**Background**

Schools and hobbyists who start with robotics need a small arm that they can build, drive by hand and later program. We want to sell them a 4-DOF servo robotic arm kit for the desktop: it turns, lifts at a shoulder and an elbow, and grips with a claw. Each motion is worked from its own knob. We expect to sell 5,000 kits a year.

**Goals**

- Carry and hold 50 g at the finger tips with the arm stretched out level.
- Pick objects up to 45 mm wide off the bench, 220 mm from the vertical turning axis. Smooth blocks must not slip out, and a card must be held too.
- Swing at least 150 degrees about the vertical axis.
- Stand up to learners: a joint driven against a stop must not bend the frame.
- Go together with common hand tools, without soldering by the buyer.

**Constraints**

- Base within 110 mm square; raised arm under 400 mm high, for a classroom cupboard.
- At most 700 g with its controller, without adapter and packing.
- The base may be screwed to a bench or board.
- Supply: a 5 V, 2 A (10 W) adapter. Pulling its plug must stop the arm.
- The controller uses an Uno R3 board, with its standard header positions at 2.54 mm pitch.
- Dry rooms, lessons of an hour or two.
- Parts and packing together at most €35 a kit.
- We are a small kit maker with a packing and light assembly room. Within reach are moulders, printing bureaus, machine shops, laser cutters, press shops, wood and plastics cutters, finishers, board houses and the usual catalogue suppliers.

The designer's answer:

**What 50 g at full stretch costs**

The load alone, 220 mm out, asks 0.05 × 9.81 × 0.22 = 0.11 N m. A micro servo stalls near 0.18 N m and holds about half of that, so it fails before the arm has any weight. I take the standard size with metal gears and a 25-tooth spline: 0.92 N m at stall, 55 g.

The shoulder sits 95 mm above the bench, the elbow 104 mm further, the closed tips 158 mm beyond. With estimated masses, the level arm needs 9.81 × (50 g × 52 mm + 90 g × 120 mm + 125 g × 188 mm + 50 g × 256 mm), about 0.49 N m at the shoulder. The elbow needs about 0.19 N m. The yaw lifts nothing; half its stall torque on about 0.011 kg m² still gives 40 rad/s².

**Where the elbow motor sits**

A rod drive could keep the elbow servo down at the shoulder. That saves 0.055 × 9.81 × 0.115 = 0.06 N m, but adds rods and pivots to buy and adjust. With a €35 ceiling I put each servo at its own joint and use the same servo four times.

**A turning base without a turntable**

The yaw servo stands shaft up and carries the arm on its horn. The shoulder axis lies 21 mm ahead of the shaft, so the shaft sees about 0.56 N m of tilt. A turntable bearing would take that off it, but costs another bearing and its seats. The cost aim decides against it; some wobble is the price.

Two channels, bolted back to back, make a base 90 mm square and 30 mm high. Stretched forward, the arm leaves about 0.37 N m of overturning moment at the front edge. Ballast would have to weigh over 0.8 kg, more than the whole mass limit. So the base is screwed down through 8 mm corner holes; the rear pair holds about 5 N.

**One holder for three joints**

A single arm plate on the horn would leave shoulder and elbow hanging on one shaft end. Instead a fork, 52 mm inside, takes the horn on one leg and a 3 × 8 × 4 flanged bearing on the other. Horn face and holder wall are 50.4 mm apart, which leaves 1.6 mm to slip the fork on. Two equal forks, web to web, make the upper arm.

Every frame bracket repeats the horn's pattern: an 8 mm bore and four M3 holes on a 14 mm circle. The bearing fits the same bore. One shape of servo holder therefore serves yaw, shoulder and elbow, 15,000 a year from one tool.

The yaw holder sets the gauge. A shoulder that stalls with the finger tips against a stop tilts it with about 1 N m. Across the screw holes its two ear tabs are together 10.1 mm wide: 1,000 N mm / (10.1 × 2² / 6) = 149 MPa in 2 mm sheet. 5052-H32 aluminium yields near 195 MPa, at 1.3 N m, and a stop close to the shoulder asks more. So the yaw holder alone is of S500MC steel, which yields at 500 MPa: its tabs bear 3.4 N m at 2 mm, but only 1.9 N m at 1.5 mm. The press shop has still to find whether the one tool can take both metals; if not, the 5,000 steel holders need a tool of their own.

**A claw that doesn't push blocks out**

Simple swinging jaws, with pads about 78 mm from their pivots, would each stand 17 degrees off parallel on a 45 mm block. They need a friction coefficient of 0.30 to keep it, about all that smooth plastic offers. So each finger rides on a crank and a pair of links and stays within about 2 degrees of parallel. Two toothed cranks, 27 mm apart, let one servo move both fingers.

The pads open to 52 mm. Each finger's heel pin lies 0.5 mm outside and below a true parallelogram's, so the tips toe in. Without play they meet at 8.7 degrees of crank angle; the rest of the travel, down to 0, takes up play and squeezes a card.

To hold 50 g at a friction of 0.3, each pad needs 0.49 / 0.6 = 0.8 N. The controller's software stops closing at 0.3 A, about 2 N. If it fails and one finger takes the whole stall torque, the teeth carry 0.92 / 0.0135 = 68 N, or 59 MPa at the root.

**Press tools instead of a press brake**

Moulded plastic is some 30 times less stiff than aluminium, so walls would need three times the thickness for equal bending. Apart from the yaw holder I stay with 5052 sheet: 2 mm for the frame, 2.5 mm for the claw and 1.5 mm for its feet.

Laser cutting and a press brake would need 17 strokes an arm. At 15 s each and €40 an hour that is €2.80 a kit before any cutting. Progressive dies do it in the press, for 105,000 sheet pieces a year. They ask for reliefs where a bend ends beside flat sheet; holes close to a bend are drilled afterwards. The frame is anodised black, its steel yaw holder blackened, the claw tumbled bright. Posts and spacers are turned from 6061 bar.

**Ten watts for four servos**

A servo draws 2 A at stall. The level arm with 50 g then takes about 1.1 A (shoulder), 0.4 A (elbow), 0.3 A (claw) and 0.05 A (board). That makes 1.85 A. A swing of the yaw adds 0.2 A, just past what the adapter gives.

A two-layer shield sits on the Uno board with four potentiometers, the servo headers and the supply jack. Each servo header has a resettable fuse. A 9 or 12 V adapter would put up to twice their 6 V on the servos, so a transistor switch ahead of both rails blocks the supply above 5.7 V; a 5 V adapter that runs 5% high gives 5.25 V and passes. The board has its own rail behind a diode and a jumper, so that a starting servo doesn't reset it. USB can't feed the servos, so pulling the adapter's plug stops them. The model has the fuses, the switch and the diode only in its notes; their places on the shield have still to be drawn.

**Leads that follow the joints**

The servo leads are 300 mm long; the elbow's is extended by 200 mm and the claw's by 300 mm. These two run in spiral wrap behind the upper arm. Loops behind the forearm hold 104 mm for the elbow and 180 mm for the claw, of which 63 and 173 mm are used. Nothing is tied to the frame.

**Building and repair**

We solder the shield and press the clinch nuts into the two aluminium holders before packing. The steel one is black too and has the same shape; the buyer knows it by its missing clinch nut, and it must go under the yaw servo. The buyer bolts the base, then yaw servo, shoulder holder, shoulder servo, forks, forearm and claw. The order matters: a servo hides the screws under its holder, and a fork covers the ear screws. The bearing's stud enters its clinch nut from outside, so a fork comes off without stripping the holder. Pivots have lock nuts, set just free.

**Check against the brief**

- 50 g, arm level: carried, but a long hold is missed. It takes 0.49 N m against the 0.46 N m assumed for continuous duty; heating is to be tested. A shoulder spring must take 0.1 N m of that, leaving 0.39 N m, though the servo then works against it when the arm is upright. Its wire, its anchors on turret and fork, and its room over the shoulder's 180 degrees have still to be worked out.
- Picking at 220 mm: met. With the claw wide open the tips reach about 248 mm, 5 mm above the bench.
- 45 mm objects: met, 52 mm. Grip on smooth blocks and on a card: to be tested.
- Swing of 150 degrees: 180 in the program, once the arm leans forward; met only if the servo turns at least 150. This type is often rated for 120, so the order must ask for 180.
- Driven against a stop: met by calculation when the shoulder stalls at the finger tips, 149 MPa at the yaw holder's tabs. Aluminium tabs would yield when the upper arm hits a stop within about 75 mm of the shoulder, at 0.92 × (75 + 32) / 75 = 1.3 N m. A stalled elbow, which pushes the raised tips with 5.8 N, would bend them too, at about 250 MPa. In steel they bear 500 × 10.1 × 2² / 6 = 3,400 N mm, enough for the elbow's push and for a shoulder stop 14 mm from the axis, (0.92 + 0.1) × (14 + 32) / 14 = 3.4 N m with the spring. Missed for a stop nearer than that. Missed too when the raised forearm hits a stop within about 50 mm of the elbow, at 0.92 × (50 + 104 + 32) / 50 = 3.4 N m, if the shoulder's gears hold. The aluminium next to the yaw holder is to be tested at that load, as are the servos' ears and shaft bearings, and the shoulder's gears under the elbow's push. Steel doesn't save the tabs from the yaw with the arm upright: the tips are then only about 25 mm from the turning axis and push with up to 37 N, while 11.5 N there brings the tabs to yield. So the program, and the examples that learners start from, turn the yaw only while upper arm and forearm both lean at least 30 degrees forward. The tips are then at most 259 mm above the tabs and 152 mm out, which makes 0.92 × 259 / 152 = 1.6 N m. Missed when a learner's own program leaves that guard out.
- Hand tools, no soldering by the buyer: met, with a cross-head screwdriver, a 5.5 mm spanner and a 1.5 mm hexagon key; the shield comes soldered.
- Base: met, 90 mm square on the bench, 97 mm deep with the yaw holder's overhang. Height: met, 357 mm.
- Mass: about 660 g by estimate, of which steel instead of aluminium in the yaw holder makes 5.5 cm³ × (7.85 − 2.68) g/cm³ = 28 g; to be weighed with the spring.
- 5 V, 2 A: not shown for holding, as 1.85 A is too near the limit for estimated masses; missed by a little, 2.05 A, while the yaw swings the level arm. The spring saves about 1.1 × 0.1 / 0.49 = 0.22 A, which should leave 1.63 A and 1.83 A; to be measured. A stalled servo starves the others.
- Plug stops the arm: met, but without brakes a raised arm sinks.
- Uno R3 headers: met, strips of 6, 8, 8 and 10 ways at 2.54 mm, with the standard 4.06 mm step between D7 and D8.
- €35: not costed. One servo type, the shared holder, press tools and the missing turntable serve it; quotes for all parts and the packing must be in before release.
- Lessons of an hour or two, in dry rooms: the finishes suit dry rooms; the servos' heat and wear over two hours aren't shown, and need a test run of that length.

Some weak spots stay open. A sideways knock on the raised tips loads the yaw holder's tabs hard: 3 N gives about 130 MPa, and 11.5 N brings their steel to yield. For this, and for the misses at near stops and without the yaw guard, the tabs must become wider or thicker; where that isn't enough against a stalled servo, the shield must limit its torque. Both have to be worked out before release. The controller has no case. Brackets can touch each other or the table before a servo reaches its end; the program must limit shoulder and elbow together, pose by pose, to keep them apart, as fixed ends that spare the table would also bar picking from it.

One more could burn someone and must go. A stalled shoulder is limited only by the adapter, and while the shoulder holds the level arm, any other stalled servo gets at most 2 − (1.1 − 0.22) = 1.1 A, under the 1.8 A that trips its fuse: the shield must switch off any of the four that stalls for longer than a time to be set by a heating test, though a raised arm then sinks. That is missed so far. The program reads only the claw's current; how the shield senses and switches each servo, and which current tells a stalled shoulder from one that holds the level arm at 1.1 A, or at 1.1 − 0.22 = 0.88 A with the spring, have still to be worked out.

The model that follows doesn't have the spring, the stronger tabs, the switch-off for stalled servos or the shield's protective parts yet. Please hold back the kit's release until these, any torque limit, the program's limits on travel and the quotes are in, and until the changes, the steel yaw holder, the program's guard on the yaw and the voltage cut-off are tested, with a run of two hours.

design.py (build123d, millimetres) builds the pieces and their assembly, and ends with product, the parts list, where each made piece names the folder of its shop programs. Part 1 of 2:

FILE: design.py
"""Four-servo desktop arm kit: yaw, shoulder, elbow and a geared claw, worked from four knobs."""

from math import acos, atan2, cos, degrees, hypot, radians, sin, tan

from build123d import *


# ---- Pose, in degrees
YAW = 17  # to the right of straight ahead
SHOULDER = -16  # forward from upright
ELBOW = 12  # forward from the upper arm
CRANK = 43  # the claw's cranks, outward from the claw's middle line

# ---- Fasteners: ISO 7045 M3 pan heads, ISO 4032 and ISO 10511 nuts, ISO 7089 washers
M3, M3_PITCH, M3_CLEAR = 3, 0.5, 3.2
M3_CLOSE = 3.1  # a hole in which the screw is a pivot or locates a part
HEAD_D, HEAD_H, HEAD_RIM, HEAD_TOP = 5.6, 2.4, 1, 3.2
NUT_AF, NUT_H, LOCK_NUT_H = 5.5, 2.4, 4
WASHER_D, WASHER_T = 7, 0.5
SMALL_WASHER_D = 6  # ISO 7092, under the crank screws, so that they end flush with the horn
# Screws without a lock nut, and the idler studs in their clinch nuts, get a drop of medium threadlocker

# ---- Standard servo, MG996R size, with its 25-tooth output spline
SERVO_L, SERVO_W, SERVO_H = 40.7, 19.7, 42.9
SHAFT_OFF = 10.5  # output axis from the middle of the case
SEAMS = (5, 24)  # lid, middle body, gear cover
SEAM_W, SEAM_DEPTH, CASE_CORNER = 0.3, 0.2, 1.2
COVER_Z, PLATEAU_Z, STEP_Z, BOSS_Z = 35.5, 37, 38.5, 39.5
PLATEAU_W, PLATEAU_L, NOSE_X, NOSE_R, STEP_D, BOSS_D = 18.5, 24, 21, 7, 13.2, 10.6
LABEL_X, LABEL_SIZE = 17, (11, 16, 0.2)
EAR_Z, EAR_T, EAR_SPAN, EAR_W, EAR_HOLE = 27.5, 2.5, 54, 18.5, 4.5
EAR_PITCH, EAR_SLOT, EAR_RIB = (48.5, 10), 2.6, (1.4, 1.8)
PILOT_D, PILOT_L = EAR_HOLE - 0.1, EAR_T - 0.1  # an eyelet or a post's spigot centres the ear's hole and limits its squeeze
CASE_SCREW_PITCH, CASE_SCREW_D, CASE_SCREW_HEAD, CASE_SCREW_SEAT = (36, 15), 2, 3.8, 1
CASE_SCREW_HEAD_H, CASE_SCREW_PILOT, CASE_SCREW_LEAD = 1.4, 1.5, 0.8  # they cut their thread in the gear cover
LEAD_Z, GROMMET_L, GROMMET_SECTION = 5, 3, (5.5, 3.6)
SPLINE_TEETH, SPLINE_D, SPLINE_ROOT = 25, 5.9, 5.4
SHAFT_THREAD = 6
OUTPUT_GEAR_D, OUTPUT_GEAR_Z, OUTPUT_GEAR_T = 17, 29, 4

# ---- Standard 25T disc horn, and its hole pattern that all brackets share
HORN_D, HORN_RIM, HUB_D, HORN_H, HORN_WEB = 20, 2.1, 9, 5.5, 2.5
HORN_T = M3  # thicker inside its rim, so that the screws engage one diameter
SPLINE_PLAY = 0.04  # on the diameter
HORN_Z = SERVO_H + HORN_WEB  # the horn's face above the servo's lid
PATTERN_R, PATTERN_BORE = 7, 8
BREAK = 0.3  # chamfer of turned edges

# ---- Black brackets
SHEET, BEND_R, CORNER_R = 2, 2, 2
BEAM_L, BEAM_H, BEAM_FLANGE, BEAM_CORNER = 90, 30, 45, 5
BEAM_PITCH, BEAM_ROW, BEAM_SIDE_HOLE = 35, 33.5, 14
BEAM_BOLTS = (-42, -14, 14, 42)
HOLDER_L, HOLDER_W, HOLDER_H = 58, 37, 25.5
WALL_L, TONGUE_L, RELIEF = 40, 37.5, 2  # 41.5 between the tabs
WING_Y, TAB_Y = 7.5, 32.5  # from the wall's outer face
OUTER_ROW, INNER_ROW, WING_ROW = 24.4, 13.5, 18  # likewise; the outer row lies in the arm's middle plane
AXIS_Z = 14.5  # the servo's axis above the holder's underside
WING_HOLE = 4.2
TAB_HOLE = M3_CLEAR  # with the eyelets it puts the output within 0.2 of the idler's axis
FORK_INSIDE, FORK_W, FORK_REACH = 52, 25, 52
FORK_LEG_HOLES, FORK_WEB_HOLE = (16, 33), 18.6
ANGLE_W, ANGLE_LONG, ANGLE_SHORT = 25, 35, 27

# ---- Idler bearing F693ZZ, on a DIN 988 shim and an ISO 4026 stud
BEARING_D, BEARING_W, FLANGE_D, FLANGE_T, RACE_D = 8, 4, 9.5, 0.9, 5
SHIM_D, SHIM_T, SHIM_BORE = 6, 0.5, 3.1
CLINCH_D, CLINCH_H, CLINCH_HOLE, CLINCH_SHANK = 6.3, 1.5, 4.2, 0.9  # a clinch nut inside the wall takes the stud from outside, once the fork is on
STUD_L, STUD_OUT, STUD_KEY, STUD_SOCKET = 14, 10, 1.5, 2

# ---- Claw: x across, y toward the tips, from the middle between the gears
CLAW_T = 2.5
MODULE, GEAR_TEETH, SECTOR_TEETH, PRESSURE_ANGLE, BACKLASH = 1.5, 18, 8, 20, 0.25  # the centres may close by 0.34; spigots and close holes hold them to 0.25
GEAR_X = MODULE * GEAR_TEETH / 2
FIRST_TOOTH = 40  # degrees from the drive crank's arm
CRANK_L, CRANK_W = 31, 8.5
LINK_X, LINK_Y, LINK_EYE, LINK_W = 5, 20, 8, 3
HEEL_R, KNUCKLE_R, KNUCKLE_AT, SHANK_W, SHANK_OUT = 4.5, 4.6, (-0.5, 1), 5.5, 3.5
PAD_X, PAD_FROM, FINGER_L, TIP_HOLE = 7.3, 24, 33, (3, 27.5)
TIP_SLOPE, TIP_R = (4.5, 3), 4
SERRATIONS, SERRATION_PITCH, SERRATION_DEPTH = 5, 1.5, 0.4
PLATE_TOP, PLATE_BOTTOM, PLATE_NOSE, PLATE_SIDE, PLATE_LOBE = 24.5, -23.5, 8.5, 26, 10.5
ARM_W, LUG_R, WINDOW_W, WINDOW_FROM, WINDOW_TO, HUB_HOLE = 16, 3.8, 7.5, 23.5, 44.5, 14
SIGHT_Y, SIGHT_D, SPARE_Y = 12.5, 7.5, -12.5
OPENING_SIZE = (10, 6)  # between the idle pivot and the posts
TOE_IN = 0.5  # the heel's pin lies so far outside and below a true parallelogram's: the fingers toe in as they close, against the pivots' play
# The pads meet before the travel ends; the rest of it takes up the play, so that they squeeze a card, and stops short of the links' eyes.
# Open, they stand 52 apart, and the right heel reaches the side arm.
CRANK_SHUT, CRANK_OPEN = 0, 66
FOOT_T, FOOT_W, FOOT_H, FOOT_R, FOOT_CORNER = 1.5, 20, 15, 11, 3
FOOT_BOLT_X, FOOT_BOLT_Z, GEAR_HEIGHT = 6, 11, 30.5
PLAY = 0.1  # end play of a pivot, set by its lock nut
CRANK_Z = CLAW_T + 2 * WASHER_T + PLAY  # the cranks' backs: room for a finger and its two thrust washers
POST_D, POST_L = 6, HORN_Z - EAR_Z - EAR_T - CLAW_T - CRANK_Z
SPACER_D, SPACER_L = 7.5, CRANK_Z - PLAY  # behind the idle crank and the front links
EAR_SPOTS = [(SHAFT_OFF + i * EAR_PITCH[0] / 2, j * EAR_PITCH[1] / 2) for i in (-1, 1) for j in (-1, 1)]
PATTERN = [(PATTERN_R, 0), (0, PATTERN_R), (-PATTERN_R, 0), (0, -PATTERN_R)]

# ---- Controller: x from the USB end, y from the knob side; the strips follow the Arduino Uno R3 shield pattern
DESK_PLACE, DESK_TURN = (150, 70.5), 111
UNO_L, UNO_W, BOARD_T, UNO_Z = 68.6, 53.4, 1.6, 2  # it stands on its solder tails
PITCH, PIN, PIN_L, TAIL, SOCKET_H = 2.54, 0.64, 6, 2.8, 8.5
STRIPS = [(14.5 * PITCH, PITCH, 8), (22.5 * PITCH, PITCH, 6),  # middle and ways: power, analogue
          (21.5 * PITCH, 20 * PITCH, 8), (11.9 * PITCH, 20 * PITCH, 10)]  # D0 to D7, D8 to SCL
UNO_HOLES = [(14, 2.5), (15.2, 50.8), (66, 7.6), (66, 35.6)]
UNO_USB, UNO_JACK, UNO_RESET = (1.7, 38.1), (11.9, 7.6), (5.5, 49.5)
UNO_MICRO, UNO_BRIDGE, UNO_REGULATOR, UNO_CAPACITORS = (48, 20), (21, 34), (7, 19), [(18.5, 9), (25.5, 9)]  # under the shield
SHIELD_Z = UNO_Z + BOARD_T + SOCKET_H + PITCH
SHIELD_FROM, SHIELD_TO, SHIELD_CORNER = 1, 68.5, 1
POT_SPOTS = [(9.5 + 17 * k, 11.5) for k in range(4)]
POT_D, POT_AXIS, POT_PITCH, POT_TURN, POT_SHAFT_D = 16.5, 12.5, 5, 300, 6
POT_BACK, POT_FACE, POT_BUSH, POT_END = -5.5, 2.5, 9, 17.5  # along its axis, from the terminals
POT_TAB, POT_WINDOW = (0.8, 2.5, 4), 2.2  # the can's four crimped tabs, and the window left by its lanced stop
KNURL, KNURL_L, SLIT_W, SLIT_L = (18, POT_SHAFT_D, 5.5), 7.5, 1, 6  # teeth, tip and root of the standard knurled shaft
KNOB_D, KNOB_L, KNOB_FROM = 14.5, 16, 5
GRIP = 0.04  # by which a contact or a knob's insert is tight on its pin
HEADER_SPOTS = [(21 + 6 * k, 43.5) for k in range(4)]  # claw, elbow, shoulder, yaw
JACK_SPOT, TERMINAL_SPOT, JUMPER_SPOT, RADIO_SPOT = (12, 27), (7.5, 48), (13.5, 36), (63.5, 29)
SPARE_ROWS, SPARE_WAYS = [(38, 28 + k * 3 * PITCH) for k in (-1, 1)], 15  # two rows of pads that stay empty
JACK_PINS = [(0, 0, 1, 3), (-6, 0, 1, 3), (-3, -4.7, 3, 1)]  # place and slot: centre, sleeve, switch
TERMINAL_PITCH = 5
PIN_HOLE, POT_HOLE, TERMINAL_HOLE = 1, 1.2, 1.3
PLUG_W, PLUG_L, SHROUD_L, PLUG_KEY, SHROUD_WALL, SHROUD_DEPTH = 7.9, 14, 21, 0.5, 1, 10
WIRE_D = 1.25
WRAP_D, WRAP_T, WRAP_PITCH, WRAP_GAP, WRAP_TURNS = 7, 0.5, 7.5, 1, 4
WRAP_L = (WRAP_TURNS + 1) * WRAP_PITCH - WRAP_GAP
BAND_W, BAND_SLANT = 9, 25  # the turn of wrap round the claw lead's coupling

# ---- Travel, in degrees: the program spreads each over the whole turn of its knob. The table may stop the claw before the shoulder's end.
TRAVEL = {"yaw": (-90, 90), "shoulder": (-45, 135), "elbow": (-60, 120), "claw": (CRANK_SHUT, CRANK_OPEN)}
POSE = {"yaw": YAW, "shoulder": SHOULDER, "elbow": ELBOW, "claw": CRANK}
KNOB_RATIO = {axis: POT_TURN / (high - low) for axis, (low, high) in TRAVEL.items()}
KNOB_SETTING = {axis: (POSE[axis] - sum(TRAVEL[axis]) / 2) * KNOB_RATIO[axis] for axis in TRAVEL}

UP = (Align.CENTER, Align.CENTER, Align.MIN)
DOWN = (Align.CENTER, Align.CENTER, Align.MAX)


def polar(r, angle):
    return r * cos(radians(angle)), r * sin(radians(angle))


def nearest(items, *spots):
    """The vertices or edges that lie nearest to the given points."""
    return [items.sort_by_distance(spot)[0] for spot in spots]


def horn_holes(*centres):
    """The standard 25T horn pattern about each centre: a bore of 8 and four M3 holes on a circle of 14."""
    with BuildSketch() as holes:
        with Locations(*centres):
            Circle(PATTERN_BORE / 2)
            with Locations(*PATTERN):
                Circle(M3_CLEAR / 2)
    return holes.sketch


def bent_section(y0, y1, left, right, t=SHEET, r=BEND_R):
    """A sheet lying from y0 to y1, bent up at its ends to the heights left and right (0: no bend)."""
    start = [(y0, left), (y0, 0)] if left else [(y0, t), (y0, 0)]
    end = [(y1, 0), (y1, right), (y1 - t, right), (y1 - t, t)] if right else [(y1, 0), (y1, t)]
    back = [(y0 + t, t), (y0 + t, left)] if left else []
    with BuildSketch() as section:
        Polygon(*start, *end, *back, align=None)
        for y, inward, height in ((y0, 1, left), (y1, -1, right)):
            if height:
                fillet(nearest(section.vertices(), (y, 0)), r + t)
                fillet(nearest(section.vertices(), (y + inward * t, t)), r)
    return section.sketch


def spline_points(play=0.0, teeth=SPLINE_TEETH, d=SPLINE_D, root=SPLINE_ROOT):
    """A serration, tip and root in turn: by default the 25T servo spline."""
    return [polar(((root if k % 2 else d) + play) / 2, k * 180 / teeth) for k in range(2 * teeth)]


# ======== Frame
def make_base_beam():
    with BuildPart() as beam:
        with BuildSketch(Plane.YZ):
            add(bent_section(-BEAM_H / 2, BEAM_H / 2, BEAM_FLANGE, BEAM_FLANGE))
        extrude(amount=BEAM_L / 2, both=True)
        fillet(beam.edges().filter_by(Axis.Y).group_by(Axis.Z)[-1], BEAM_CORNER)
        with BuildSketch(Plane.XZ):
            add(horn_holes(*[(k * BEAM_PITCH, BEAM_ROW) for k in (-1, 0, 1)]))
            with Locations(*[(k * BEAM_SIDE_HOLE, BEAM_ROW + PATTERN_R) for k in (-1, 1)]):
                Circle(M3_CLEAR / 2)
        extrude(amount=BEAM_H, both=True, mode=Mode.SUBTRACT)
        with Locations(*[(x, 0, SHEET) for x in BEAM_BOLTS]):
            Hole(M3_CLEAR / 2)
    return beam.part


HOLDER_PATTERNS = [(-SHAFT_OFF, OUTER_ROW), (SHAFT_OFF, OUTER_ROW), (0, INNER_ROW)]
WALL_HOLES = [(side * SHAFT_OFF + x, AXIS_Z + z) for side in (-1, 1) for x, z in [(0, 0), *PATTERN]]
IDLER_SPOT = (SHAFT_OFF, AXIS_Z)
TAB_X = TONGUE_L / 2 + RELIEF  # the tabs' inner edges
RELIEF_Y = TAB_Y - SHEET - BEND_R  # the reliefs reach the start of the tabs' bend


def make_servo_holder():
    with BuildPart() as holder:
        # plate and wall
        with BuildSketch(Plane.YZ):
            add(bent_section(0, RELIEF_Y, HOLDER_H, 0))
        extrude(amount=WALL_L / 2, both=True)
        # wings and the tabs that carry the servo's ears
        with BuildSketch(Plane.YZ):
            add(bent_section(WING_Y, TAB_Y, 0, HOLDER_H))
        extrude(amount=HOLDER_L / 2, both=True)
        with Locations((0, RELIEF_Y, 0)):
            Box(2 * TAB_X, HOLDER_W, HOLDER_H, align=(Align.CENTER, Align.MIN, Align.MIN), mode=Mode.SUBTRACT)
            Box(TONGUE_L, HOLDER_W - RELIEF_Y, SHEET, align=(Align.CENTER, Align.MIN, Align.MIN))
        fillet(holder.edges().filter_by(Axis.Y).group_by(Axis.Z)[-1], CORNER_R)
        corners = [(k * x, y, SHEET / 2) for k in (-1, 1) for x, y in ((TONGUE_L / 2, HOLDER_W), (HOLDER_L / 2, WING_Y))]
        fillet(nearest(holder.edges().filter_by(Axis.Z), *corners), CORNER_R)
        fillet(nearest(holder.edges().filter_by(Axis.Z), *[(k * WALL_L / 2, WING_Y, SHEET / 2) for k in (-1, 1)]), SHEET / 2)
        with BuildSketch():
            add(horn_holes(*HOLDER_PATTERNS))
            with Locations((0, WING_ROW)), GridLocations(*EAR_PITCH, 2, 2):
                Circle(WING_HOLE / 2)
            with Locations((0, RELIEF_Y)), GridLocations(TONGUE_L + RELIEF, 0, 2, 1):
                Circle(RELIEF / 2)
        extrude(amount=SHEET, mode=Mode.SUBTRACT)
        with BuildSketch(Plane.XZ):
            with Locations(*WALL_HOLES):
                Circle(M3_CLEAR / 2)
            with Locations((0, AXIS_Z)), GridLocations(*EAR_PITCH, 2, 2):
                Circle(TAB_HOLE / 2)
            with Locations(IDLER_SPOT):
                Circle(CLINCH_HOLE / 2)
        extrude(amount=-HOLDER_W, mode=Mode.SUBTRACT)
    return holder.part


def make_yaw_holder():
    """The servo holder's shape in steel: it bears the whole arm's tilt."""
    return make_servo_holder()


def make_u_bracket():
    half, length = FORK_INSIDE / 2 + SHEET, FORK_REACH + FORK_W / 2
    with BuildPart() as fork:
        with BuildSketch(Plane.YZ):
            add(bent_section(-half, half, length, length))
        extrude(amount=FORK_W / 2, both=True)
        with BuildSketch(Plane.XZ):
            SlotOverall(2 * length, FORK_W, rotation=90)
            add(horn_holes((0, FORK_REACH)), mode=Mode.SUBTRACT)
            with Locations(*[(0, z) for z in FORK_LEG_HOLES]):
                Circle(M3_CLEAR / 2, mode=Mode.SUBTRACT)
        extrude(amount=half, both=True, mode=Mode.INTERSECT)
        with BuildSketch():
            add(horn_holes((0, 0)))
            with GridLocations(0, 2 * FORK_WEB_HOLE, 1, 2):
                Circle(M3_CLEAR / 2)
        extrude(amount=SHEET, mode=Mode.SUBTRACT)
    return fork.part


def make_l_bracket():
    with BuildPart() as angle:
        with BuildSketch(Plane.YZ):
            add(bent_section(0, ANGLE_LONG, ANGLE_SHORT, 0))
        extrude(amount=ANGLE_W / 2, both=True)
        with BuildSketch():
            SlotOverall(2 * ANGLE_LONG, ANGLE_W, rotation=90)
            add(horn_holes((0, ANGLE_LONG - ANGLE_W / 2)), mode=Mode.SUBTRACT)
        extrude(amount=ANGLE_SHORT, mode=Mode.INTERSECT)
        with BuildSketch(Plane.XZ):
            SlotOverall(2 * ANGLE_SHORT, ANGLE_W, rotation=90)
            add(horn_holes((0, ANGLE_SHORT - ANGLE_W / 2)), mode=Mode.SUBTRACT)
        extrude(amount=-ANGLE_LONG, mode=Mode.INTERSECT)
    return angle.part


# ======== Claw
POST_SPOTS = [(GEAR_X + x, y) for x, y in EAR_SPOTS]
FOOT_BOLTS = [(k * FOOT_BOLT_X, FOOT_BOLT_Z - GEAR_HEIGHT) for k in (-1, 1)]
LINK_PIVOTS = [(k * LINK_X, LINK_Y) for k in (1, -1)]


def make_claw_plate():
    with BuildPart() as plate:
        with BuildSketch() as outline:
            half = [(PLATE_NOSE, PLATE_BOTTOM), (PLATE_SIDE, 0), (PLATE_NOSE, PLATE_TOP)]
            Polygon(*half, *[(-x, y) for x, y in reversed(half)], align=None)
            fillet(outline.vertices().sort_by(Axis.X)[0], PLATE_LOBE)
            fillet(outline.vertices().group_by(Axis.Y)[-1] + outline.vertices().group_by(Axis.Y)[0], CORNER_R)
            # the side arm that carries the servo, with a lug for its outer posts
            end = POST_SPOTS[-1][0]
            Rectangle(end, ARM_W, align=(Align.MIN, Align.CENTER))
            with Locations((end, 0)):
                SlotCenterToCenter(EAR_PITCH[1], 2 * LUG_R, rotation=90)
            fillet(nearest(outline.vertices(), *[(x, k * ARM_W / 2) for x in (GEAR_X, end - LUG_R) for k in (-1, 1)]), CORNER_R)
            with Locations(((WINDOW_FROM + WINDOW_TO) / 2, 0)):
                RectangleRounded(WINDOW_TO - WINDOW_FROM, WINDOW_W, CLAW_T / 2, mode=Mode.SUBTRACT)
            with Locations((-GEAR_X / 2, 0)):
                SlotOverall(*OPENING_SIZE, rotation=90, mode=Mode.SUBTRACT)
        extrude(amount=CLAW_T)
        with Locations((GEAR_X, 0)):
            Hole(HUB_HOLE / 2)
        with Locations((0, SIGHT_Y)):
            Hole(SIGHT_D / 2)
        with Locations((-GEAR_X, 0), *LINK_PIVOTS, *POST_SPOTS):
            Hole(M3_CLOSE / 2)
        with Locations((0, SPARE_Y), *FOOT_BOLTS):
            Hole(M3_CLEAR / 2)
    return plate.part


def make_claw_foot():
    """Its upright lies on z = 0, against the claw plate; two feet make one round flange."""
    with BuildPart() as foot:
        with BuildSketch(Plane.YZ):
            add(bent_section(0, FOOT_H, FOOT_R, 0, FOOT_T, FOOT_T))
        extrude(amount=FOOT_W / 2, both=True)
        fillet(foot.edges().filter_by(Axis.Z).group_by(Axis.Y)[-1], FOOT_CORNER)
        with BuildSketch(Plane.XZ):
            with Locations((0, -CLAW_T / 2)):
                Circle(FOOT_R)
            with Locations((0, PATTERN_R - CLAW_T / 2)):
                Circle(M3_CLEAR / 2, mode=Mode.SUBTRACT)
        extrude(amount=-FOOT_H, mode=Mode.INTERSECT)
        with Locations((0, FOOT_BOLT_Z)), GridLocations(2 * FOOT_BOLT_X, 0, 2, 1):
            Hole(M3_CLEAR / 2)
    return foot.part


def flank(r):
    """The point at radius r on an involute flank of a tooth that points along +x."""
    base = GEAR_X * cos(radians(PRESSURE_ANGLE))
    involute = lambda a: degrees(tan(a) - a)
    half = 90 / GEAR_TEETH - degrees(BACKLASH / 4 / GEAR_X) + involute(radians(PRESSURE_ANGLE))
    return polar(r, half - involute(acos(min(base / r, 1))))


def crank_outline(first_tooth):
    """A disc with a toothed sector, and an arm along +x."""
    root, tip = GEAR_X - 1.25 * MODULE, GEAR_X + MODULE
    pitch = 360 / GEAR_TEETH
    side = [flank(r) for r in (root - 0.5, GEAR_X - MODULE / 2, GEAR_X + MODULE / 4, tip)]
    with BuildSketch() as tooth:
        with BuildLine():
            Line(side[0], side[1])
            ThreePointArc(*side[1:])
            mirror(about=Plane.XZ)
            for x, y in (side[0], side[-1]):
                Line((x, y), (x, -y))
        make_face()
    with BuildSketch() as outline:
        Circle(root)
        with PolarLocations(0, SECTOR_TEETH, first_tooth, SECTOR_TEETH * pitch):
            add(tooth.sketch)
        with Locations((CRANK_L / 2, 0)):
            SlotCenterToCenter(CRANK_L, CRANK_W)
    return outline.sketch


def make_drive_crank():
    with BuildPart() as crank:
        extrude(crank_outline(FIRST_TOOTH), CLAW_T, dir=(0, 0, 1))
        Hole(SIGHT_D / 2)
        with Locations(*PATTERN[::2], (CRANK_L, 0)):
            Hole(M3_CLOSE / 2)
    return crank.part


def make_idle_crank():
    with BuildPart() as crank:
        extrude(crank_outline(FIRST_TOOTH + 180 / GEAR_TEETH), CLAW_T, dir=(0, 0, 1))
        with Locations((0, 0), *PATTERN[::2], (CRANK_L, 0)):
            Hole(M3_CLOSE / 2)
    return crank.part


def make_claw_link():
    with BuildPart() as link:
        with BuildSketch() as outline:
            Rectangle(CRANK_L, LINK_W, align=(Align.MIN, Align.CENTER))
            with Locations((0, 0), (CRANK_L, 0)):
                Circle(LINK_EYE / 2)
            fillet(outline.vertices().filter_by(lambda v: abs(abs(v.Y) - LINK_W / 2) < 1e-6), CLAW_T / 2)
        extrude(amount=CLAW_T)
        with Locations((0, 0), (CRANK_L, 0)):
            Hole(M3_CLOSE / 2)
    return link.part


HEEL = (GEAR_X - LINK_X + TOE_IN, -LINK_Y - TOE_IN)  # the crank's pin from the link's pin: a near-parallelogram
TIP_SCREW = (-TIP_HOLE[0], TIP_HOLE[1])


def make_finger_leaf():
    """A leaf of the right finger about its link pin; turned over, it serves the left one."""
    inner, ramp = SHANK_OUT - SHANK_W, PAD_X + SHANK_OUT - SHANK_W
    slope = [(SHANK_OUT, FINGER_L - TIP_SLOPE[1]), (SHANK_OUT - TIP_SLOPE[0], FINGER_L)]
    with BuildPart() as leaf:
        with BuildSketch() as outline:
            with BuildLine():
                Polyline((SHANK_OUT, 0), *slope, (-PAD_X, FINGER_L), (-PAD_X, PAD_FROM), (inner, PAD_FROM - ramp), (inner, 0), close=True)
            make_face()
            fillet(nearest(outline.vertices(), *slope), TIP_R)
            fillet(nearest(outline.vertices(), (inner, PAD_FROM - ramp)), CORNER_R)
            SlotCenterPoint(Vector(HEEL) / 2, HEEL, 2 * HEEL_R)
            with Locations(KNUCKLE_AT):
                Circle(KNUCKLE_R)
            with Locations((-PAD_X, (PAD_FROM + FINGER_L) / 2)), GridLocations(0, SERRATION_PITCH, 1, SERRATIONS):
                RegularPolygon(SERRATION_DEPTH, 4, mode=Mode.SUBTRACT)
        extrude(amount=CLAW_T)
        with Locations((0, 0), HEEL, TIP_SCREW):
            Hole(M3_CLOSE / 2)
    return leaf.part


def make_servo_post():
    """It stands on the claw plate; its spigot enters the standard servo's 4.5 ear hole."""
    with BuildPart() as post:
        Cylinder(POST_D / 2, POST_L, align=UP)
        chamfer(post.edges().filter_by(GeomType.CIRCLE).sort_by(Axis.Z)[0], BREAK)
        Cylinder(PILOT_D / 2, POST_L + PILOT_L, align=UP)
        chamfer(post.edges().filter_by(GeomType.CIRCLE).sort_by(Axis.Z)[-1], BREAK)
        Hole(M3 / 2)
    return post.part


def make_pivot_spacer():
    with BuildPart() as spacer:
        Cylinder(SPACER_D / 2, SPACER_L, align=UP)
        chamfer(spacer.edges().filter_by(GeomType.CIRCLE), BREAK)
        Hole(M3_CLEAR / 2)
    return spacer.part


# ======== Bought: servo, horn, bearing, fasteners
CASE_SCREWS = [(SHAFT_OFF + i * CASE_SCREW_PITCH[0] / 2, j * CASE_SCREW_PITCH[1] / 2) for i in (-1, 1) for j in (-1, 1)]


def make_servo_case():
    """The output axis is z, the lid lies on z = 0, and the lead leaves toward -x."""
    near, far = SHAFT_OFF - SERVO_L / 2, SHAFT_OFF + SERVO_L / 2
    with BuildPart() as case:
        with BuildSketch():
            with Locations((SHAFT_OFF, 0)):
                RectangleRounded(SERVO_L, SERVO_W, CASE_CORNER)
        extrude(amount=COVER_Z)
        chamfer(case.edges().group_by(Axis.Z)[0], 0.4)
        with BuildSketch(Plane.XZ):  # the gear cover slopes over the motor
            Polygon((far, EAR_Z + EAR_T + 2), (far, COVER_Z), (far - 2, COVER_Z), align=None)
        extrude(amount=SERVO_W, both=True, mode=Mode.SUBTRACT)
        with BuildSketch(*[Plane.XY.offset(z) for z in SEAMS]):
            with Locations((SHAFT_OFF, 0)):
                Rectangle(SERVO_L + 1, SERVO_W + 1)
                RectangleRounded(SERVO_L - 2 * SEAM_DEPTH, SERVO_W - 2 * SEAM_DEPTH, CASE_CORNER - SEAM_DEPTH, mode=Mode.SUBTRACT)
        extrude(amount=SEAM_W, mode=Mode.SUBTRACT)
        # plateau over the gears, with the label's recess, and the stepped boss of the output bearing
        with BuildSketch(Plane.XY.offset(COVER_Z)):
            Circle(PLATEAU_W / 2)
            Rectangle(PLATEAU_L, PLATEAU_W, align=(Align.MIN, Align.CENTER))
            with Locations((NOSE_X, 0)):
                Circle(NOSE_R)
        extrude(amount=PLATEAU_Z - COVER_Z)
        with Locations((LABEL_X, 0, PLATEAU_Z)):
            Box(*LABEL_SIZE, align=DOWN, mode=Mode.SUBTRACT)
        with Locations((0, 0, PLATEAU_Z)):
            Cylinder(STEP_D / 2, STEP_Z - PLATEAU_Z, align=UP)
            Cylinder(BOSS_D / 2, BOSS_Z - PLATEAU_Z, align=UP)
        # slotted ears and their ribs
        with BuildSketch(Plane.XY.offset(EAR_Z)):
            with Locations((SHAFT_OFF, 0)):
                RectangleRounded(EAR_SPAN, EAR_W, 1)
                with GridLocations(EAR_SPAN, EAR_PITCH[1], 2, 2):
                    Rectangle(EAR_HOLE, EAR_SLOT, mode=Mode.SUBTRACT)
            with Locations(*EAR_SPOTS):
                Circle(EAR_HOLE / 2, mode=Mode.SUBTRACT)
        extrude(amount=EAR_T)
        with BuildSketch(Plane.XZ):
            with Locations((SHAFT_OFF, EAR_Z + EAR_T)):
                Trapezoid(EAR_SPAN - 1, EAR_RIB[1], 17, align=(Align.CENTER, Align.MIN))
        extrude(amount=EAR_RIB[0] / 2, both=True)
        with Locations((near, 0, LEAD_Z)):  # grommet
            Box(2 * GROMMET_L, *GROMMET_SECTION)
        with Locations(*CASE_SCREWS):
            Cylinder(CASE_SCREW_HEAD / 2 + 0.1, CASE_SCREW_SEAT, align=UP, mode=Mode.SUBTRACT)
            Cylinder(CASE_SCREW_D / 2 + 0.1, SEAMS[1], align=UP, mode=Mode.SUBTRACT)
            Cylinder(CASE_SCREW_PILOT / 2, EAR_Z + EAR_T, align=UP, mode=Mode.SUBTRACT)
        # the room in which the output gear turns
        with Locations((0, 0, OUTPUT_GEAR_Z - 0.05)):
            Cylinder(OUTPUT_GEAR_D / 2 + 0.2, OUTPUT_GEAR_T + 0.1, align=UP, mode=Mode.SUBTRACT)
        with Locations((0, 0, SEAMS[1])):
            Cylinder(SPLINE_D / 2 + 0.03, SERVO_H, align=UP, mode=Mode.SUBTRACT)
    return case.part


def make_servo_output():
    with BuildPart() as output:
        with Locations((0, 0, SEAMS[1] + 1)):
            Cylinder(SPLINE_D / 2, BOSS_Z - SEAMS[1] - 1, align=UP)
        with Locations((0, 0, OUTPUT_GEAR_Z)):
            Cylinder(OUTPUT_GEAR_D / 2, OUTPUT_GEAR_T, align=UP)
        with BuildSketch(Plane.XY.offset(BOSS_Z)):
            Polygon(*spline_points(), align=None)
        extrude(amount=SERVO_H - BOSS_Z)
        with Locations((0, 0, SERVO_H)):
            Hole(M3 / 2, SHAFT_THREAD)
    return output.part


def make_disc_horn():
    """Its face lies on z = 0; the socket in the hub is the standard 25T servo spline."""
    with BuildPart() as horn:
        Cylinder(HORN_D / 2, HORN_T, align=DOWN)
        Cylinder(HUB_D / 2, HORN_H, align=DOWN)
        chamfer(horn.edges().filter_by(GeomType.CIRCLE).group_by(SortBy.RADIUS)[-1].sort_by(Axis.Z)[0], HORN_T - HORN_RIM)
        circles = horn.edges().filter_by(GeomType.CIRCLE).sort_by(Axis.Z)
        chamfer([circles[0], circles[-1]], BREAK)
        with BuildSketch(Plane.XY.offset(-HORN_H)):
            Polygon(*spline_points(SPLINE_PLAY), align=None)
        extrude(amount=HORN_H - HORN_WEB, mode=Mode.SUBTRACT)
        with Locations((0, 0, -HORN_H)):  # lead-in for the spline
            Cone(SPLINE_ROOT / 2 + 2 * BREAK, SPLINE_ROOT / 2 - BREAK, 3 * BREAK, align=UP, mode=Mode.SUBTRACT)
        Hole(M3_CLEAR / 2)
        with Locations(*PATTERN):
            Hole(M3 / 2)
    return horn.part


def make_screw(length, d=M3, head_d=HEAD_D, head_h=HEAD_H):
    """A pan head with a cross recess."""
    size = head_d / HEAD_D
    with BuildPart() as screw:
        with BuildSketch(Plane.XZ):
            with BuildLine():
                rim, top = (head_d / 2, HEAD_RIM / HEAD_H * head_h), (size * HEAD_TOP / 2, head_h)
                Polyline(top, (0, head_h), (0, -length), (d / 2 - 0.35, -length), (d / 2, 0.35 - length), (d / 2, 0), (head_d / 2, 0), rim)
                TangentArc(rim, top, tangent=(0, 1))
            make_face()
        revolve(axis=Axis.Z)
        with BuildSketch(Plane.XZ, Plane.YZ):
            Polygon((-1.5 * size, head_h), (-0.4 * size, 0.3 * head_h), (0.4 * size, 0.3 * head_h), (1.5 * size, head_h), align=None)
        extrude(amount=0.35 * size, both=True, mode=Mode.SUBTRACT)
    return screw.part


def make_nut(lock=False):
    with BuildPart() as nut:
        Cylinder(NUT_AF / 2 + 0.45, NUT_H, align=UP)
        chamfer(nut.edges().filter_by(GeomType.CIRCLE), 0.4)
        with BuildSketch():
            RegularPolygon(NUT_AF / 2, 6, major_radius=False)
        extrude(amount=NUT_H, mode=Mode.INTERSECT)
        if lock:
            Cylinder(2.6, LOCK_NUT_H, align=UP)
            fillet(nut.edges().sort_by(Axis.Z)[-1], 0.6)
        Hole(M3 / 2)
    return nut.part


def make_washer(d=WASHER_D, t=WASHER_T, bore=M3_CLEAR):
    with BuildPart() as washer:
        Cylinder(d / 2, t, align=UP)
        Hole(bore / 2)
    return washer.part


def make_eyelet():
    """A shoulder washer for the standard servo's 4.5 ear hole; its flange bears on z = 0."""
    with BuildPart() as eyelet:
        Cylinder(PILOT_D / 2, PILOT_L, align=DOWN)
        chamfer(eyelet.edges().sort_by(Axis.Z)[0], BREAK)
        Cylinder(WASHER_D / 2, WASHER_T, align=UP)
        Hole(M3_CLOSE / 2)
    return eyelet.part


def make_clinch_nut():
    with BuildPart() as nut:
        Cylinder(CLINCH_D / 2, CLINCH_H, align=UP)
        Cylinder(CLINCH_HOLE / 2, CLINCH_SHANK, align=DOWN)
        Hole(M3 / 2)
    return nut.part


def make_stud():
    """A set screw with a hexagon socket."""
    with BuildPart() as stud:
        Cylinder(M3 / 2, STUD_L, align=DOWN)
        chamfer(stud.edges().filter_by(GeomType.CIRCLE).sort_by(Axis.Z)[0], 0.35)
        with BuildSketch():
            RegularPolygon(STUD_KEY / 2, 6, major_radius=False)
        extrude(amount=-STUD_SOCKET, mode=Mode.SUBTRACT)
    return stud.part


def make_bearing_inner():
    return make_washer(RACE_D, BEARING_W, M3)


def make_bearing_outer():
    with BuildPart() as ring:
        Cylinder(BEARING_D / 2, BEARING_W, align=UP)
        chamfer(ring.edges().sort_by(Axis.Z)[0], BREAK)
        with Locations((0, 0, BEARING_W)):
            Cylinder(FLANGE_D / 2, FLANGE_T, align=DOWN)
        with Locations((0, 0, 0), (0, 0, BEARING_W)):  # the shields lie below the faces
            Cylinder(BEARING_D / 2 - 0.6, 0.6, mode=Mode.SUBTRACT)
        Hole(RACE_D / 2 + 0.02)
    return ring.part


# ======== Controller
def row(count, pitch=PITCH):
    return [((k - (count - 1) / 2) * pitch, 0) for k in range(count)]


def make_knob_shield():
    with BuildPart() as board:
        with BuildSketch():
            with Locations(((SHIELD_FROM + SHIELD_TO) / 2, UNO_W / 2)):
                RectangleRounded(SHIELD_TO - SHIELD_FROM, UNO_W, SHIELD_CORNER)
            for x, y, ways in [*STRIPS, (*JUMPER_SPOT, 2), *[(x, y, SPARE_WAYS) for x, y in SPARE_ROWS]]:
                with Locations((x, y)), Locations(*row(ways)):
                    Circle(PIN_HOLE / 2, mode=Mode.SUBTRACT)
            for spots, ways in ((HEADER_SPOTS, 3), ([RADIO_SPOT], 6)):
                with Locations(*spots), GridLocations(0, PITCH, 1, ways):
                    Circle(PIN_HOLE / 2, mode=Mode.SUBTRACT)
            for spots, pins, d in ((POT_SPOTS, row(3, POT_PITCH), POT_HOLE), ([TERMINAL_SPOT], row(2, TERMINAL_PITCH), TERMINAL_HOLE)):
                with Locations(*spots), Locations(*pins):
                    Circle(d / 2, mode=Mode.SUBTRACT)
            for x, y, w, h in JACK_PINS:
                with Locations(JACK_SPOT), Locations((x, y)):
                    SlotOverall(max(w, h), min(w, h), rotation=90 * (h > w), mode=Mode.SUBTRACT)
        extrude(amount=BOARD_T)
    return board.part


def make_main_board():
    """The Uno's board, its top face on z = 0."""
    with BuildPart() as board:
        with BuildSketch():
            step = UNO_L - 2.5
            Polygon((0, 0), (step, 0), (step, 2.5), (UNO_L, 5), (UNO_L, 38), (step, 40.5), (step, 52), (step - 1.5, UNO_W), (0, UNO_W), align=None)
            with Locations(*UNO_HOLES):
                Circle(M3_CLEAR / 2, mode=Mode.SUBTRACT)
            for x, y, w, h in JACK_PINS:
                with Locations(UNO_JACK), Locations((x, y)):
                    Rectangle(w, h, mode=Mode.SUBTRACT)
        extrude(amount=-BOARD_T)
        for x, y, ways in STRIPS:
            with Locations((x, y, -BOARD_T)), Locations(*row(ways)):
                Box(PIN, PIN, UNO_Z, align=DOWN)
        with Locations((*UNO_USB, -BOARD_T)), GridLocations(0, 12, 1, 2):
            Box(2, 1, UNO_Z, align=DOWN)
    return board.part


def make_usb_socket():
    """A standard USB-B receptacle."""
    with BuildPart() as socket:
        Box(16, 12, 10.8, align=UP)
        fillet(socket.edges().filter_by(Axis.X), 0.6)
        with BuildSketch(Plane.YZ.offset(-8)) as mouth:
            with Locations((0, 5.8)):
                Rectangle(8.45, 7.8)
                chamfer(mouth.vertices().group_by(Axis.Y)[-1], 1.5)
                Rectangle(5.6, 3.2, mode=Mode.SUBTRACT)
        extrude(amount=9, mode=Mode.SUBTRACT)
    return socket.part


def make_barrel_jack():
    """For the standard 5.5 x 2.1 plug, which comes from -x."""
    with BuildPart() as jack:
        with BuildSketch(Plane.YZ.offset(-13.7)):
            Rectangle(9, 11, align=(Align.CENTER, Align.MIN))
        extrude(amount=3.5)
        with BuildSketch(Plane.YZ.offset(-13.7)):
            Rectangle(8.6, 6.5, align=(Align.CENTER, Align.MIN))
            with Locations((0, 6.5)):
                Circle(4.3)
        extrude(amount=14.4)
        with BuildSketch(Plane.YZ.offset(-13.7)), Locations((0, 6.5)):
            Circle(3.15)
            Circle(1, mode=Mode.SUBTRACT)
        extrude(amount=10, mode=Mode.SUBTRACT)
        for x, y, w, h in JACK_PINS:
            with Locations((x, y, -TAIL)):
                Box(w - 0.1 - 0.9 * (w > h), h - 0.1 - 0.9 * (h > w), TAIL + 3, align=UP)
    return jack.part


def make_socket_strip(ways, tails=False):
    with BuildPart() as strip:
        Box(ways * PITCH, PITCH, SOCKET_H, align=UP)
        with Locations((0, 0, SOCKET_H)), Locations(*row(ways)):
            Box(PIN - GRIP, PIN, PIN_L + 0.5, align=DOWN, mode=Mode.SUBTRACT)
        if tails:
            with Locations(*row(ways)):
                Box(PIN, PIN, TAIL, align=DOWN)
    return strip.part


def make_pin_strip(ways):
    with BuildPart() as strip:
        Box(ways * PITCH, PITCH, PITCH, align=UP)
        with Locations((0, 0, -TAIL)), Locations(*row(ways)):
            Box(PIN, PIN, TAIL + PITCH + PIN_L, align=UP)
    return strip.part


def make_chip(length, width, height):
    with BuildPart() as chip:
        Box(length, width, height, align=UP)
        chamfer(chip.edges().group_by(Axis.Z)[-1], 0.3)
    return chip.part


def make_can(d, height):
    """A part with a round top on a square foot: a capacitor or the reset button."""
    with BuildPart() as can:
        Box(6.2, 6.2, height - d * 0.7, align=UP)
        Cylinder(d / 2, height, align=UP)
    return can.part


def make_screw_terminal():
    """Two ways; the wires come from +y."""
    with BuildPart() as block:
        with BuildSketch(Plane.YZ):
            Polygon((-3.8, 0), (3.8, 0), (3.8, 6.5), (2.6, 10), (-2.6, 10), (-3.8, 6.5), align=None)
        extrude(amount=TERMINAL_PITCH, both=True)
        with Locations(*row(2, TERMINAL_PITCH)):
            Cylinder(0.5, TAIL, align=DOWN)
            with Locations((0, 0, 10)):
                Hole(1.8, 1.5)
                Box(0.6, 3.4, 2.2, align=DOWN, mode=Mode.SUBTRACT)
            with Locations((0, 3.8, 3.5)):
                Box(3, 10, 3.5, mode=Mode.SUBTRACT)
    return block.part


def make_jumper():
    """The standard open-topped link for two header pins."""
    with BuildPart() as jumper:
        Box(2 * PITCH, PITCH, PIN_L, align=UP)
        with Locations(*row(2)):
            Box(PIN - GRIP, PIN, PIN_L, align=UP, mode=Mode.SUBTRACT)
        with Locations((0, 0, PIN_L)):
            Box(PITCH + 2 * PIN, 2 * PIN, PIN, align=DOWN, mode=Mode.SUBTRACT)
    return jumper.part


STOP_R, LUG_ARC = 5, 20  # the wiper's lug and the dimple in the can


def wiper_sector(middle, arc, r):
    with BuildSketch() as sector:
        Polygon((0, 0), polar(2 * r, middle - arc / 2), polar(2 * r, middle + arc / 2), align=None)
        Circle(r, mode=Mode.INTERSECT)
    return sector.sketch


def make_pot_body():
    """A 16 mm potentiometer along z; its terminals stand in the plane z = 0 and point to -y."""
    with BuildPart() as pot:
        with Locations((0, 0, POT_BACK)):
            Cylinder(POT_D / 2, -POT_BACK, align=UP)
        fillet(pot.edges().sort_by(Axis.Z)[0], 0.8)
        Cylinder(POT_D / 2 - 1.5, POT_FACE, align=UP)
        Cylinder(3.5, POT_BUSH, align=UP)
        with BuildSketch():  # wafer
            Circle(POT_D / 2 + 0.15)
            Rectangle(15, POT_AXIS, align=(Align.CENTER, Align.MAX))
        extrude(amount=0.6, both=True)
        with PolarLocations(POT_D / 2, 4, 45):
            Box(*POT_TAB)
        with Locations(Rot(0, 0, 160)), Locations((POT_D / 2, 0, POT_BACK + POT_WINDOW)):
            Box(POT_WINDOW, POT_WINDOW, POT_WINDOW, mode=Mode.SUBTRACT)
        with Locations((0, -POT_AXIS)), Locations(*row(3, POT_PITCH)):
            Box(1, TAIL, 0.4, align=(Align.CENTER, Align.MAX, Align.CENTER))
        with BuildSketch(Plane.XY.offset(POT_BACK + 1)):
            Circle(STOP_R + 1.5)
            add(wiper_sector(-90, 360 - POT_TURN - LUG_ARC, STOP_R + 2), mode=Mode.SUBTRACT)
            Circle(STOP_R - 0.5)
        extrude(amount=2.1, mode=Mode.SUBTRACT)
        with Locations((0, 0, POT_BACK + 1)):
            Cylinder(POT_SHAFT_D / 2 + 0.03, POT_END, align=UP, mode=Mode.SUBTRACT)
    return pot.part


def make_pot_shaft():
    """The standard 6 mm shaft, knurled and slit."""
    with BuildPart() as shaft:
        with BuildSketch(Plane.XY.offset(POT_BACK + 1.05)):
            Circle(STOP_R - 1)
            add(wiper_sector(90, LUG_ARC, STOP_R + 1))
        extrude(amount=2)
        with Locations((0, 0, POT_END - KNURL_L)):
            Cylinder(POT_SHAFT_D / 2, POT_END - KNURL_L - POT_BACK - 2, align=DOWN)
        with BuildSketch(Plane.XY.offset(POT_END - KNURL_L)):
            Polygon(*spline_points(0, *KNURL), align=None)
        extrude(amount=KNURL_L)
        with Locations((0, 0, POT_END)):
            Box(SLIT_W, 2 * POT_SHAFT_D, SLIT_L, align=DOWN, mode=Mode.SUBTRACT)
    return shaft.part


def make_knob():
    with BuildPart() as knob:
        Cylinder(KNOB_D / 2, KNOB_L, align=UP)
        chamfer(knob.edges().sort_by(Axis.Z)[-1], 0.8)
        with BuildSketch(Plane.XZ), Locations((KNOB_D / 2, 2), (KNOB_D / 2, KNOB_L - 3)):
            Rectangle(0.5, 0.5)
        revolve(axis=Axis.Z, mode=Mode.SUBTRACT)
        Cylinder(KNOB_D / 2 - 1.5, POT_BUSH - KNOB_FROM + 1, align=UP, mode=Mode.SUBTRACT)
        with BuildSketch():
            Polygon(*spline_points(-GRIP, *KNURL), align=None)
        extrude(amount=POT_END - KNOB_FROM, mode=Mode.SUBTRACT)
        with Locations((0, KNOB_D / 2, KNOB_L)):  # pointer
            Box(0.6, KNOB_D - 4, 0.6, mode=Mode.SUBTRACT)
    return knob.part


def make_servo_plug():
    """The standard three-way servo plug. Two chamfered edges key it in a socket; on a bare header its +5 V, in the middle, makes a wrong turn harmless."""
    with BuildPart() as plug:
        Box(PLUG_W, PITCH, PLUG_L, align=UP)
        chamfer(plug.edges().filter_by(Axis.Z).group_by(Axis.Y)[-1], PLUG_KEY)
        with Locations(*row(3)):
            Box(PIN - GRIP, PIN, PIN_L + 0.5, align=UP, mode=Mode.SUBTRACT)
            with Locations((0, -PITCH / 2, 8)):
                Box(1.5, 0.8, 3, mode=Mode.SUBTRACT)
    return plug.part


def make_extension_socket():
    """The shrouded pins of an extension lead; a plug bottoms on z = 0."""
    with BuildPart() as socket:
        with Locations((0, 0, SHROUD_DEPTH)):
            Box(PLUG_W + 2 * SHROUD_WALL, PITCH + 2 * SHROUD_WALL, SHROUD_L - 4, align=DOWN)
            chamfer(socket.edges().filter_by(Axis.Z), 0.5)
            Box(PLUG_W, PITCH, SHROUD_L, align=DOWN)
        with BuildSketch() as mouth:
            Rectangle(PLUG_W + 0.2, PITCH + 0.2)
            chamfer(mouth.vertices().group_by(Axis.Y)[-1], PLUG_KEY)
        extrude(amount=SHROUD_DEPTH, mode=Mode.SUBTRACT)
        with Locations(*row(3)):
            Box(PIN, PIN, PIN_L, align=UP)
    return socket.part


def make_spiral_wrap():
    with BuildPart() as wrap:
        with BuildLine():
            turns = Helix(WRAP_PITCH, WRAP_TURNS * WRAP_PITCH, WRAP_D / 2)
        with BuildSketch(Plane.XZ), Locations((WRAP_D / 2, 0)):
            Rectangle(WRAP_T, WRAP_PITCH - WRAP_GAP, align=(Align.MAX, Align.MIN))
        sweep(path=turns, is_frenet=True)
    return wrap.part

def make_coupling_wrap():
    """One turn of the wrap, opened out round a coupling, the two leads over it and the one under it."""
    with BuildPart() as band:
        with BuildSketch(), Locations((0, WIRE_D / 2)):
            width, height = (size + 2 * (SHROUD_WALL + WRAP_T) for size in (PLUG_W, PITCH + 3 * WIRE_D))
            RectangleRounded(width + 2 * WRAP_T, height + 2 * WRAP_T, 2 + WRAP_T)
            RectangleRounded(width, height, 2, mode=Mode.SUBTRACT)
        extrude(amount=BAND_W, both=True)
        with Locations(Rot(0, BAND_SLANT, 0)):
            Box(3 * BAND_W, 3 * BAND_W, BAND_W, mode=Mode.INTERSECT)
    return band.part


# ======== Where the links lie
def frame(origin, x, z):
    return Plane(origin, x, z).location


def at(place, spots, z=0.0, flip=False):
    """Places on the plane z of a frame, looking along its z axis or against it."""
    return [place * Pos(x, y, z) * Rot(180 * flip, 0, 0) for x, y in spots]


X, Y, Z = Vector(1, 0, 0), Vector(0, 1, 0), Vector(0, 0, 1)
MIDDLE = [(0, 0)]
SERVO_SEAT = frame((SHAFT_OFF, TAB_Y - EAR_Z, AXIS_Z), -X, Y)  # a servo in its holder
IDLER_SEAT = frame((SHAFT_OFF, 0, AXIS_Z), X, -Y)  # on the wall's outer face, opposite the output
HORN_FACE = TAB_Y - EAR_Z + HORN_Z  # from the wall's outer face

BEAMS = [frame((0, 0, BEAM_H / 2), X, way) for way in (-Y, Y)]
BASE_HOLDER = frame((-AXIS_Z, SHAFT_OFF - BEAM_ROW, BEAM_H), Y, X)
TURRET = Pos(0, 2 * SHAFT_OFF - BEAM_ROW, BEAM_H + HORN_FACE) * Rot(0, 0, YAW)
TURRET_HOLDER = TURRET * frame((-OUTER_ROW, -SHAFT_OFF, 0), -Y, Z)
UPPER_ARM = TURRET * Pos(0, -2 * SHAFT_OFF, AXIS_Z) * Rot(SHOULDER, 0, 0)
FORKS = [UPPER_ARM * frame((0, 0, FORK_REACH), Y, way) for way in (-Z, Z)]
ARM_TOP = UPPER_ARM * Pos(0, 0, 2 * FORK_REACH)
FOREARM = ARM_TOP * Rot(ELBOW, 0, 0)
ELBOW_HOLDER = FOREARM * frame((OUTER_ROW, -AXIS_Z, SHAFT_OFF), -Z, Y)
WRIST_Z = 2 * SHAFT_OFF + ANGLE_LONG - ANGLE_W / 2
ANGLE = FOREARM * frame((0, -AXIS_Z - SHEET, WRIST_Z), X, Y)
WRIST = FOREARM * Pos(0, ANGLE_SHORT - ANGLE_W / 2 - AXIS_Z - SHEET, WRIST_Z)
FEET = [WRIST * Rot(0, 0, turn) * frame((0, -CLAW_T / 2, 0), X, -Y) for turn in (0, 180)]
CLAW = WRIST * frame((0, -CLAW_T / 2, GEAR_HEIGHT), X, -Y)

HOLDERS = [BASE_HOLDER, TURRET_HOLDER, ELBOW_HOLDER]
SERVOS = [holder * SERVO_SEAT for holder in HOLDERS] + [CLAW * Pos(GEAR_X, 0, CRANK_Z - HORN_Z)]
HORNS = [TURRET, UPPER_ARM * frame((FORK_INSIDE / 2, 0, 0), Z, X), ARM_TOP * frame((-FORK_INSIDE / 2, 0, 0), Z, -X),
         CLAW * Pos(GEAR_X, 0, CRANK_Z) * Rot(0, 0, 90 - CRANK)]
IDLERS = [holder * IDLER_SEAT for holder in HOLDERS[1:]]
BASE_SEAT = Pos(0, -BEAM_ROW, BEAM_H)
ANGLE_SEAT = ANGLE * Pos(0, ANGLE_LONG - ANGLE_W / 2, SHEET)

# the claw's pins, right then left
HEEL_PIN = Vector(GEAR_X, 0) + polar(CRANK_L, 90 - CRANK)
DIAGONAL = HEEL_PIN - LINK_PIVOTS[0]
LINK_SWING = degrees(atan2(DIAGONAL.X, DIAGONAL.Y) - acos((CRANK_L ** 2 + DIAGONAL.length ** 2 - hypot(*HEEL) ** 2) / (2 * CRANK_L * DIAGONAL.length)))
KNUCKLE_PIN = Vector(LINK_PIVOTS[0]) + polar(CRANK_L, 90 - LINK_SWING)
FINGER_LEAN = Vector(HEEL).get_signed_angle(HEEL_PIN - KNUCKLE_PIN, Z)
TIP_PIN = KNUCKLE_PIN + Vector(TIP_SCREW).rotate(Axis.Z, FINGER_LEAN)
KNUCKLES, HEELS, TIPS = ([(k * pin.X, pin.Y) for k in (1, -1)] for pin in (KNUCKLE_PIN, HEEL_PIN, TIP_PIN))
IDLE_PIVOT = [(-GEAR_X, 0)]
FRONT_Z, BACK_Z = CRANK_Z + CLAW_T, -2 * CLAW_T - PLAY  # outer faces of the links
LEAF_Z = (CRANK_Z - CLAW_T - PLAY) / 2  # where a finger's two leaves meet
LINKS = [CLAW * Pos(x, y, z) * Rot(0, 0, 90 - LINK_SWING * x / LINK_X) for x, y in LINK_PIVOTS for z in (CRANK_Z, BACK_Z)]
LEAVES = [CLAW * Pos(x, y, LEAF_Z) * Rot(0, 180 * (x < 0), FINGER_LEAN) * Pos(0, 0, z) for x, y in KNUCKLES for z in (0, -CLAW_T)]

# the controller
DESK = Pos(*DESK_PLACE) * Rot(0, 0, DESK_TURN)
UNO = DESK * Pos(0, 0, UNO_Z + BOARD_T)
SHIELD = DESK * Pos(0, 0, SHIELD_Z)
SHIELD_TOP = SHIELD * Pos(0, 0, BOARD_T)
POTS = [SHIELD_TOP * frame((x, y, POT_AXIS), X, -Y) for x, y in POT_SPOTS]
KNOBS = [pot * Rot(0, 0, -KNOB_SETTING[axis]) for pot, axis in zip(POTS, TRAVEL)]
HEADERS = [SHIELD_TOP * Pos(x, y) * Rot(0, 0, 90) for x, y in HEADER_SPOTS]
# where the loose couplings and wraps lie: a point and the way toward the servos
COUPLINGS = [frame(origin, Z.cross(Vector(back)), back) for origin, back in (((14, 26, 62), (-25, -11, 19)), ((78, 63, 35), (-18, -17, 0)))]
WRAPS = [UPPER_ARM * frame((-12, 18, 47), (3, 0, 1), (-1, 0, 3)), frame((55, 46, 37), (1, -2, 0), (-28, -14, 16))]
PLUGS = [header * Pos(0, 0, PITCH) for header in HEADERS] + COUPLINGS


def strips(place, ways, flip=False):
    return at(place, [(x, y) for x, y, n in STRIPS if n == ways], flip=flip)


# ======== Leads
def way(place, vector):
    """A direction of a frame, as it lies in the product."""
    return (place * Pos(vector)).position - place.position


def spot(body, place, point, across=None, heading=None):
    """A point on a lead's route: its body, where it lies, the way its three wires lie side by side, and where it heads."""
    return body, (place * Pos(point)).position, across and way(place, across), heading and way(place, heading)


def spots(body, place, *points, across=None):
    return [spot(body, place, point, across) for point in points]


def square_to(heading, across):
    return (across - heading * across.dot(heading)).normalized()


def settled(route):
    """Fills in each point's heading from its neighbours, and spreads the ribbon's twist evenly between the points that fix it."""
    bodies, points, acrosses, headings = map(list, zip(*route))
    steps = [(b - a).normalized() for a, b in zip(points, points[1:])]
    headings = [(heading or sum(steps[max(k - 1, 0):k + 1], Vector())).normalized() for k, heading in enumerate(headings)]
    fixed = [k for k, across in enumerate(acrosses) if across]
    for first, last in zip(fixed, fixed[1:]):
        carried = [acrosses[first]]
        for k in range(first + 1, last + 1):
            carried.append(square_to(headings[k], square_to(steps[k - 1], carried[-1])))
        twist = carried[-1].get_signed_angle(square_to(headings[last], acrosses[last]), headings[last])
        for k in range(first + 1, last):
            acrosses[k] = carried[k - first].rotate(Axis((0, 0, 0), headings[k]), twist * (k - first) / (last - first))
    return list(zip(bodies, points, map(square_to, headings, acrosses), headings))


def layer(route, level):
    """The same route, so many wire diameters lower in the stack of leads."""
    return [(body, point + heading.cross(across) * level * WIRE_D, across, heading) for body, point, across, heading in route]


def cable(route, d, finish, aside=0):
    return {"d": d, "finish": finish, "through": [[body, point + across * aside, heading] for body, point, across, heading in settled(route)]}


def ribbon(route, colours):
    return [cable(route, WIRE_D, f"{colour} plastic", k * WIRE_D) for k, colour in zip((-1, 0, 1), colours)]


def from_servo(body, k, across=Y):
    return spot(body, SERVOS[k], (SHAFT_OFF - SERVO_L / 2 - GROMMET_L, 0, LEAD_Z), across, -X)


def into_plug(k):
    return spot("base", PLUGS[k], (0, 0, PLUG_L), -X if k < len(HEADERS) else X, -Z)


def from_coupling(k):
    return spot("base", COUPLINGS[k], (0, 0, SHROUD_DEPTH - SHROUD_L), X, -Z)


def along(body, place, y, *heights):
    return [spot(body, place, (0, y, z), X, -Z) for z in heights]


def loose(*points):
    return spots("base", Location(), *points)


# Each servo has a lead of 300; the elbow's is extended by 200 and the claw's by 300. Nothing is tied to the frame.
# Behind the forearm, the elbow's and the claw's leads hang in loops of 104 and 180; over the elbow's travel they need 63 and 173 at most.
# Shoulder and yaw together draw the bundle, with its wraps and couplings, up to 70 toward the arm. For that, the loops at the controller
# have 105 (yaw), 180 (elbow) and 200 (claw) to spare. The shoulder's lead needs only 26, has 64, and slides in the wrap.
ARM_TRUNK, DESK_TRUNK = along("upper arm", WRAPS[0], 0, WRAP_L, 0), along("base", WRAPS[1], 0, WRAP_L, 0)
SHOULDER_TRUNK = settled([ARM_TRUNK[-1], *spots("turret", TURRET, (-4, 16, 36), (-1, 30, 18)), *along("base", COUPLINGS[0], 2, PLUG_L + 7)])[1:]
OVER_COUPLING, UNDER_COUPLING = (along("base", COUPLINGS[0], k * (PITCH / 2 + SHROUD_WALL + WIRE_D / 2 + 0.1), SHROUD_DEPTH + 2, -PIN_L - 2) for k in (1, -1))
SERVO_COLOURS, EXTENSION_COLOURS = ("#f08a1c", "#d8261c", "#5a2e22"), ("white", "#b01c24", "black")  # pulse, +5 V, ground

CLAW_LEAD = [from_servo("forearm", 3, -Y),
             *spots("forearm", FOREARM, (-14, 42, 69), (-25, 61, 54), (-30, 74, 26), (-30, 69, 1), (-27, 49, -3), (-23, 28, 2)),
             *layer(ARM_TRUNK + SHOULDER_TRUNK, 1), into_plug(4)]
ELBOW_LEAD = [from_servo("forearm", 2), *spots("forearm", FOREARM, (10, 2, -21), (1, 13, -17), (-3, 24, -4), (-8, 23, 9), (-17, 18, 8), (-20, 16, -5)),
              *ARM_TRUNK, *SHOULDER_TRUNK, *OVER_COUPLING, *layer(DESK_TRUNK, -0.5), into_plug(5)]
SHOULDER_LEAD = [from_servo("turret", 1), *spots("turret", TURRET, (-15, -43, 24), (-15, -31, 34), (-13, -8, 37), (-8, 15, 30)),
                 *layer(SHOULDER_TRUNK[1:] + OVER_COUPLING, -1), *layer(DESK_TRUNK, -1.5),
                 *loose((58, 60, 37), (48, 84, 33), (53, 102, 32), (68, 107, 33), (88, 92, 44)), into_plug(2)]
YAW_LEAD = [from_servo("base", 0), *loose((-1, 13, 38), (-6, 22, 39), (-12, 27, 50), (-8, 21, 65)), *UNDER_COUPLING, *layer(DESK_TRUNK, 1.5),
            *loose((63, 62, 30), (69, 90, 18), (65, 115, 23), (69, 129, 36), (81, 128, 50), (91, 111, 50), (94, 99, 46)), into_plug(3)]
CLAW_EXTENSION = [from_coupling(0), *layer(DESK_TRUNK[1:], 0.5),
                  *loose((68, 47, 32), (94, 35, 34), (120, 38, 48), (133, 56, 47), (115, 75, 53), (99, 90, 60), (95, 113, 62), (112, 103, 74),
                         (116, 87, 69), (109, 77, 50)), into_plug(0)]
ELBOW_EXTENSION = [from_coupling(1), *loose((87, 82, 36), (73, 90, 43), (52, 109, 46), (39, 129, 49), (48, 142, 56), (71, 124, 57), (88, 103, 56),
                                            (97, 87, 49)), into_plug(1)]
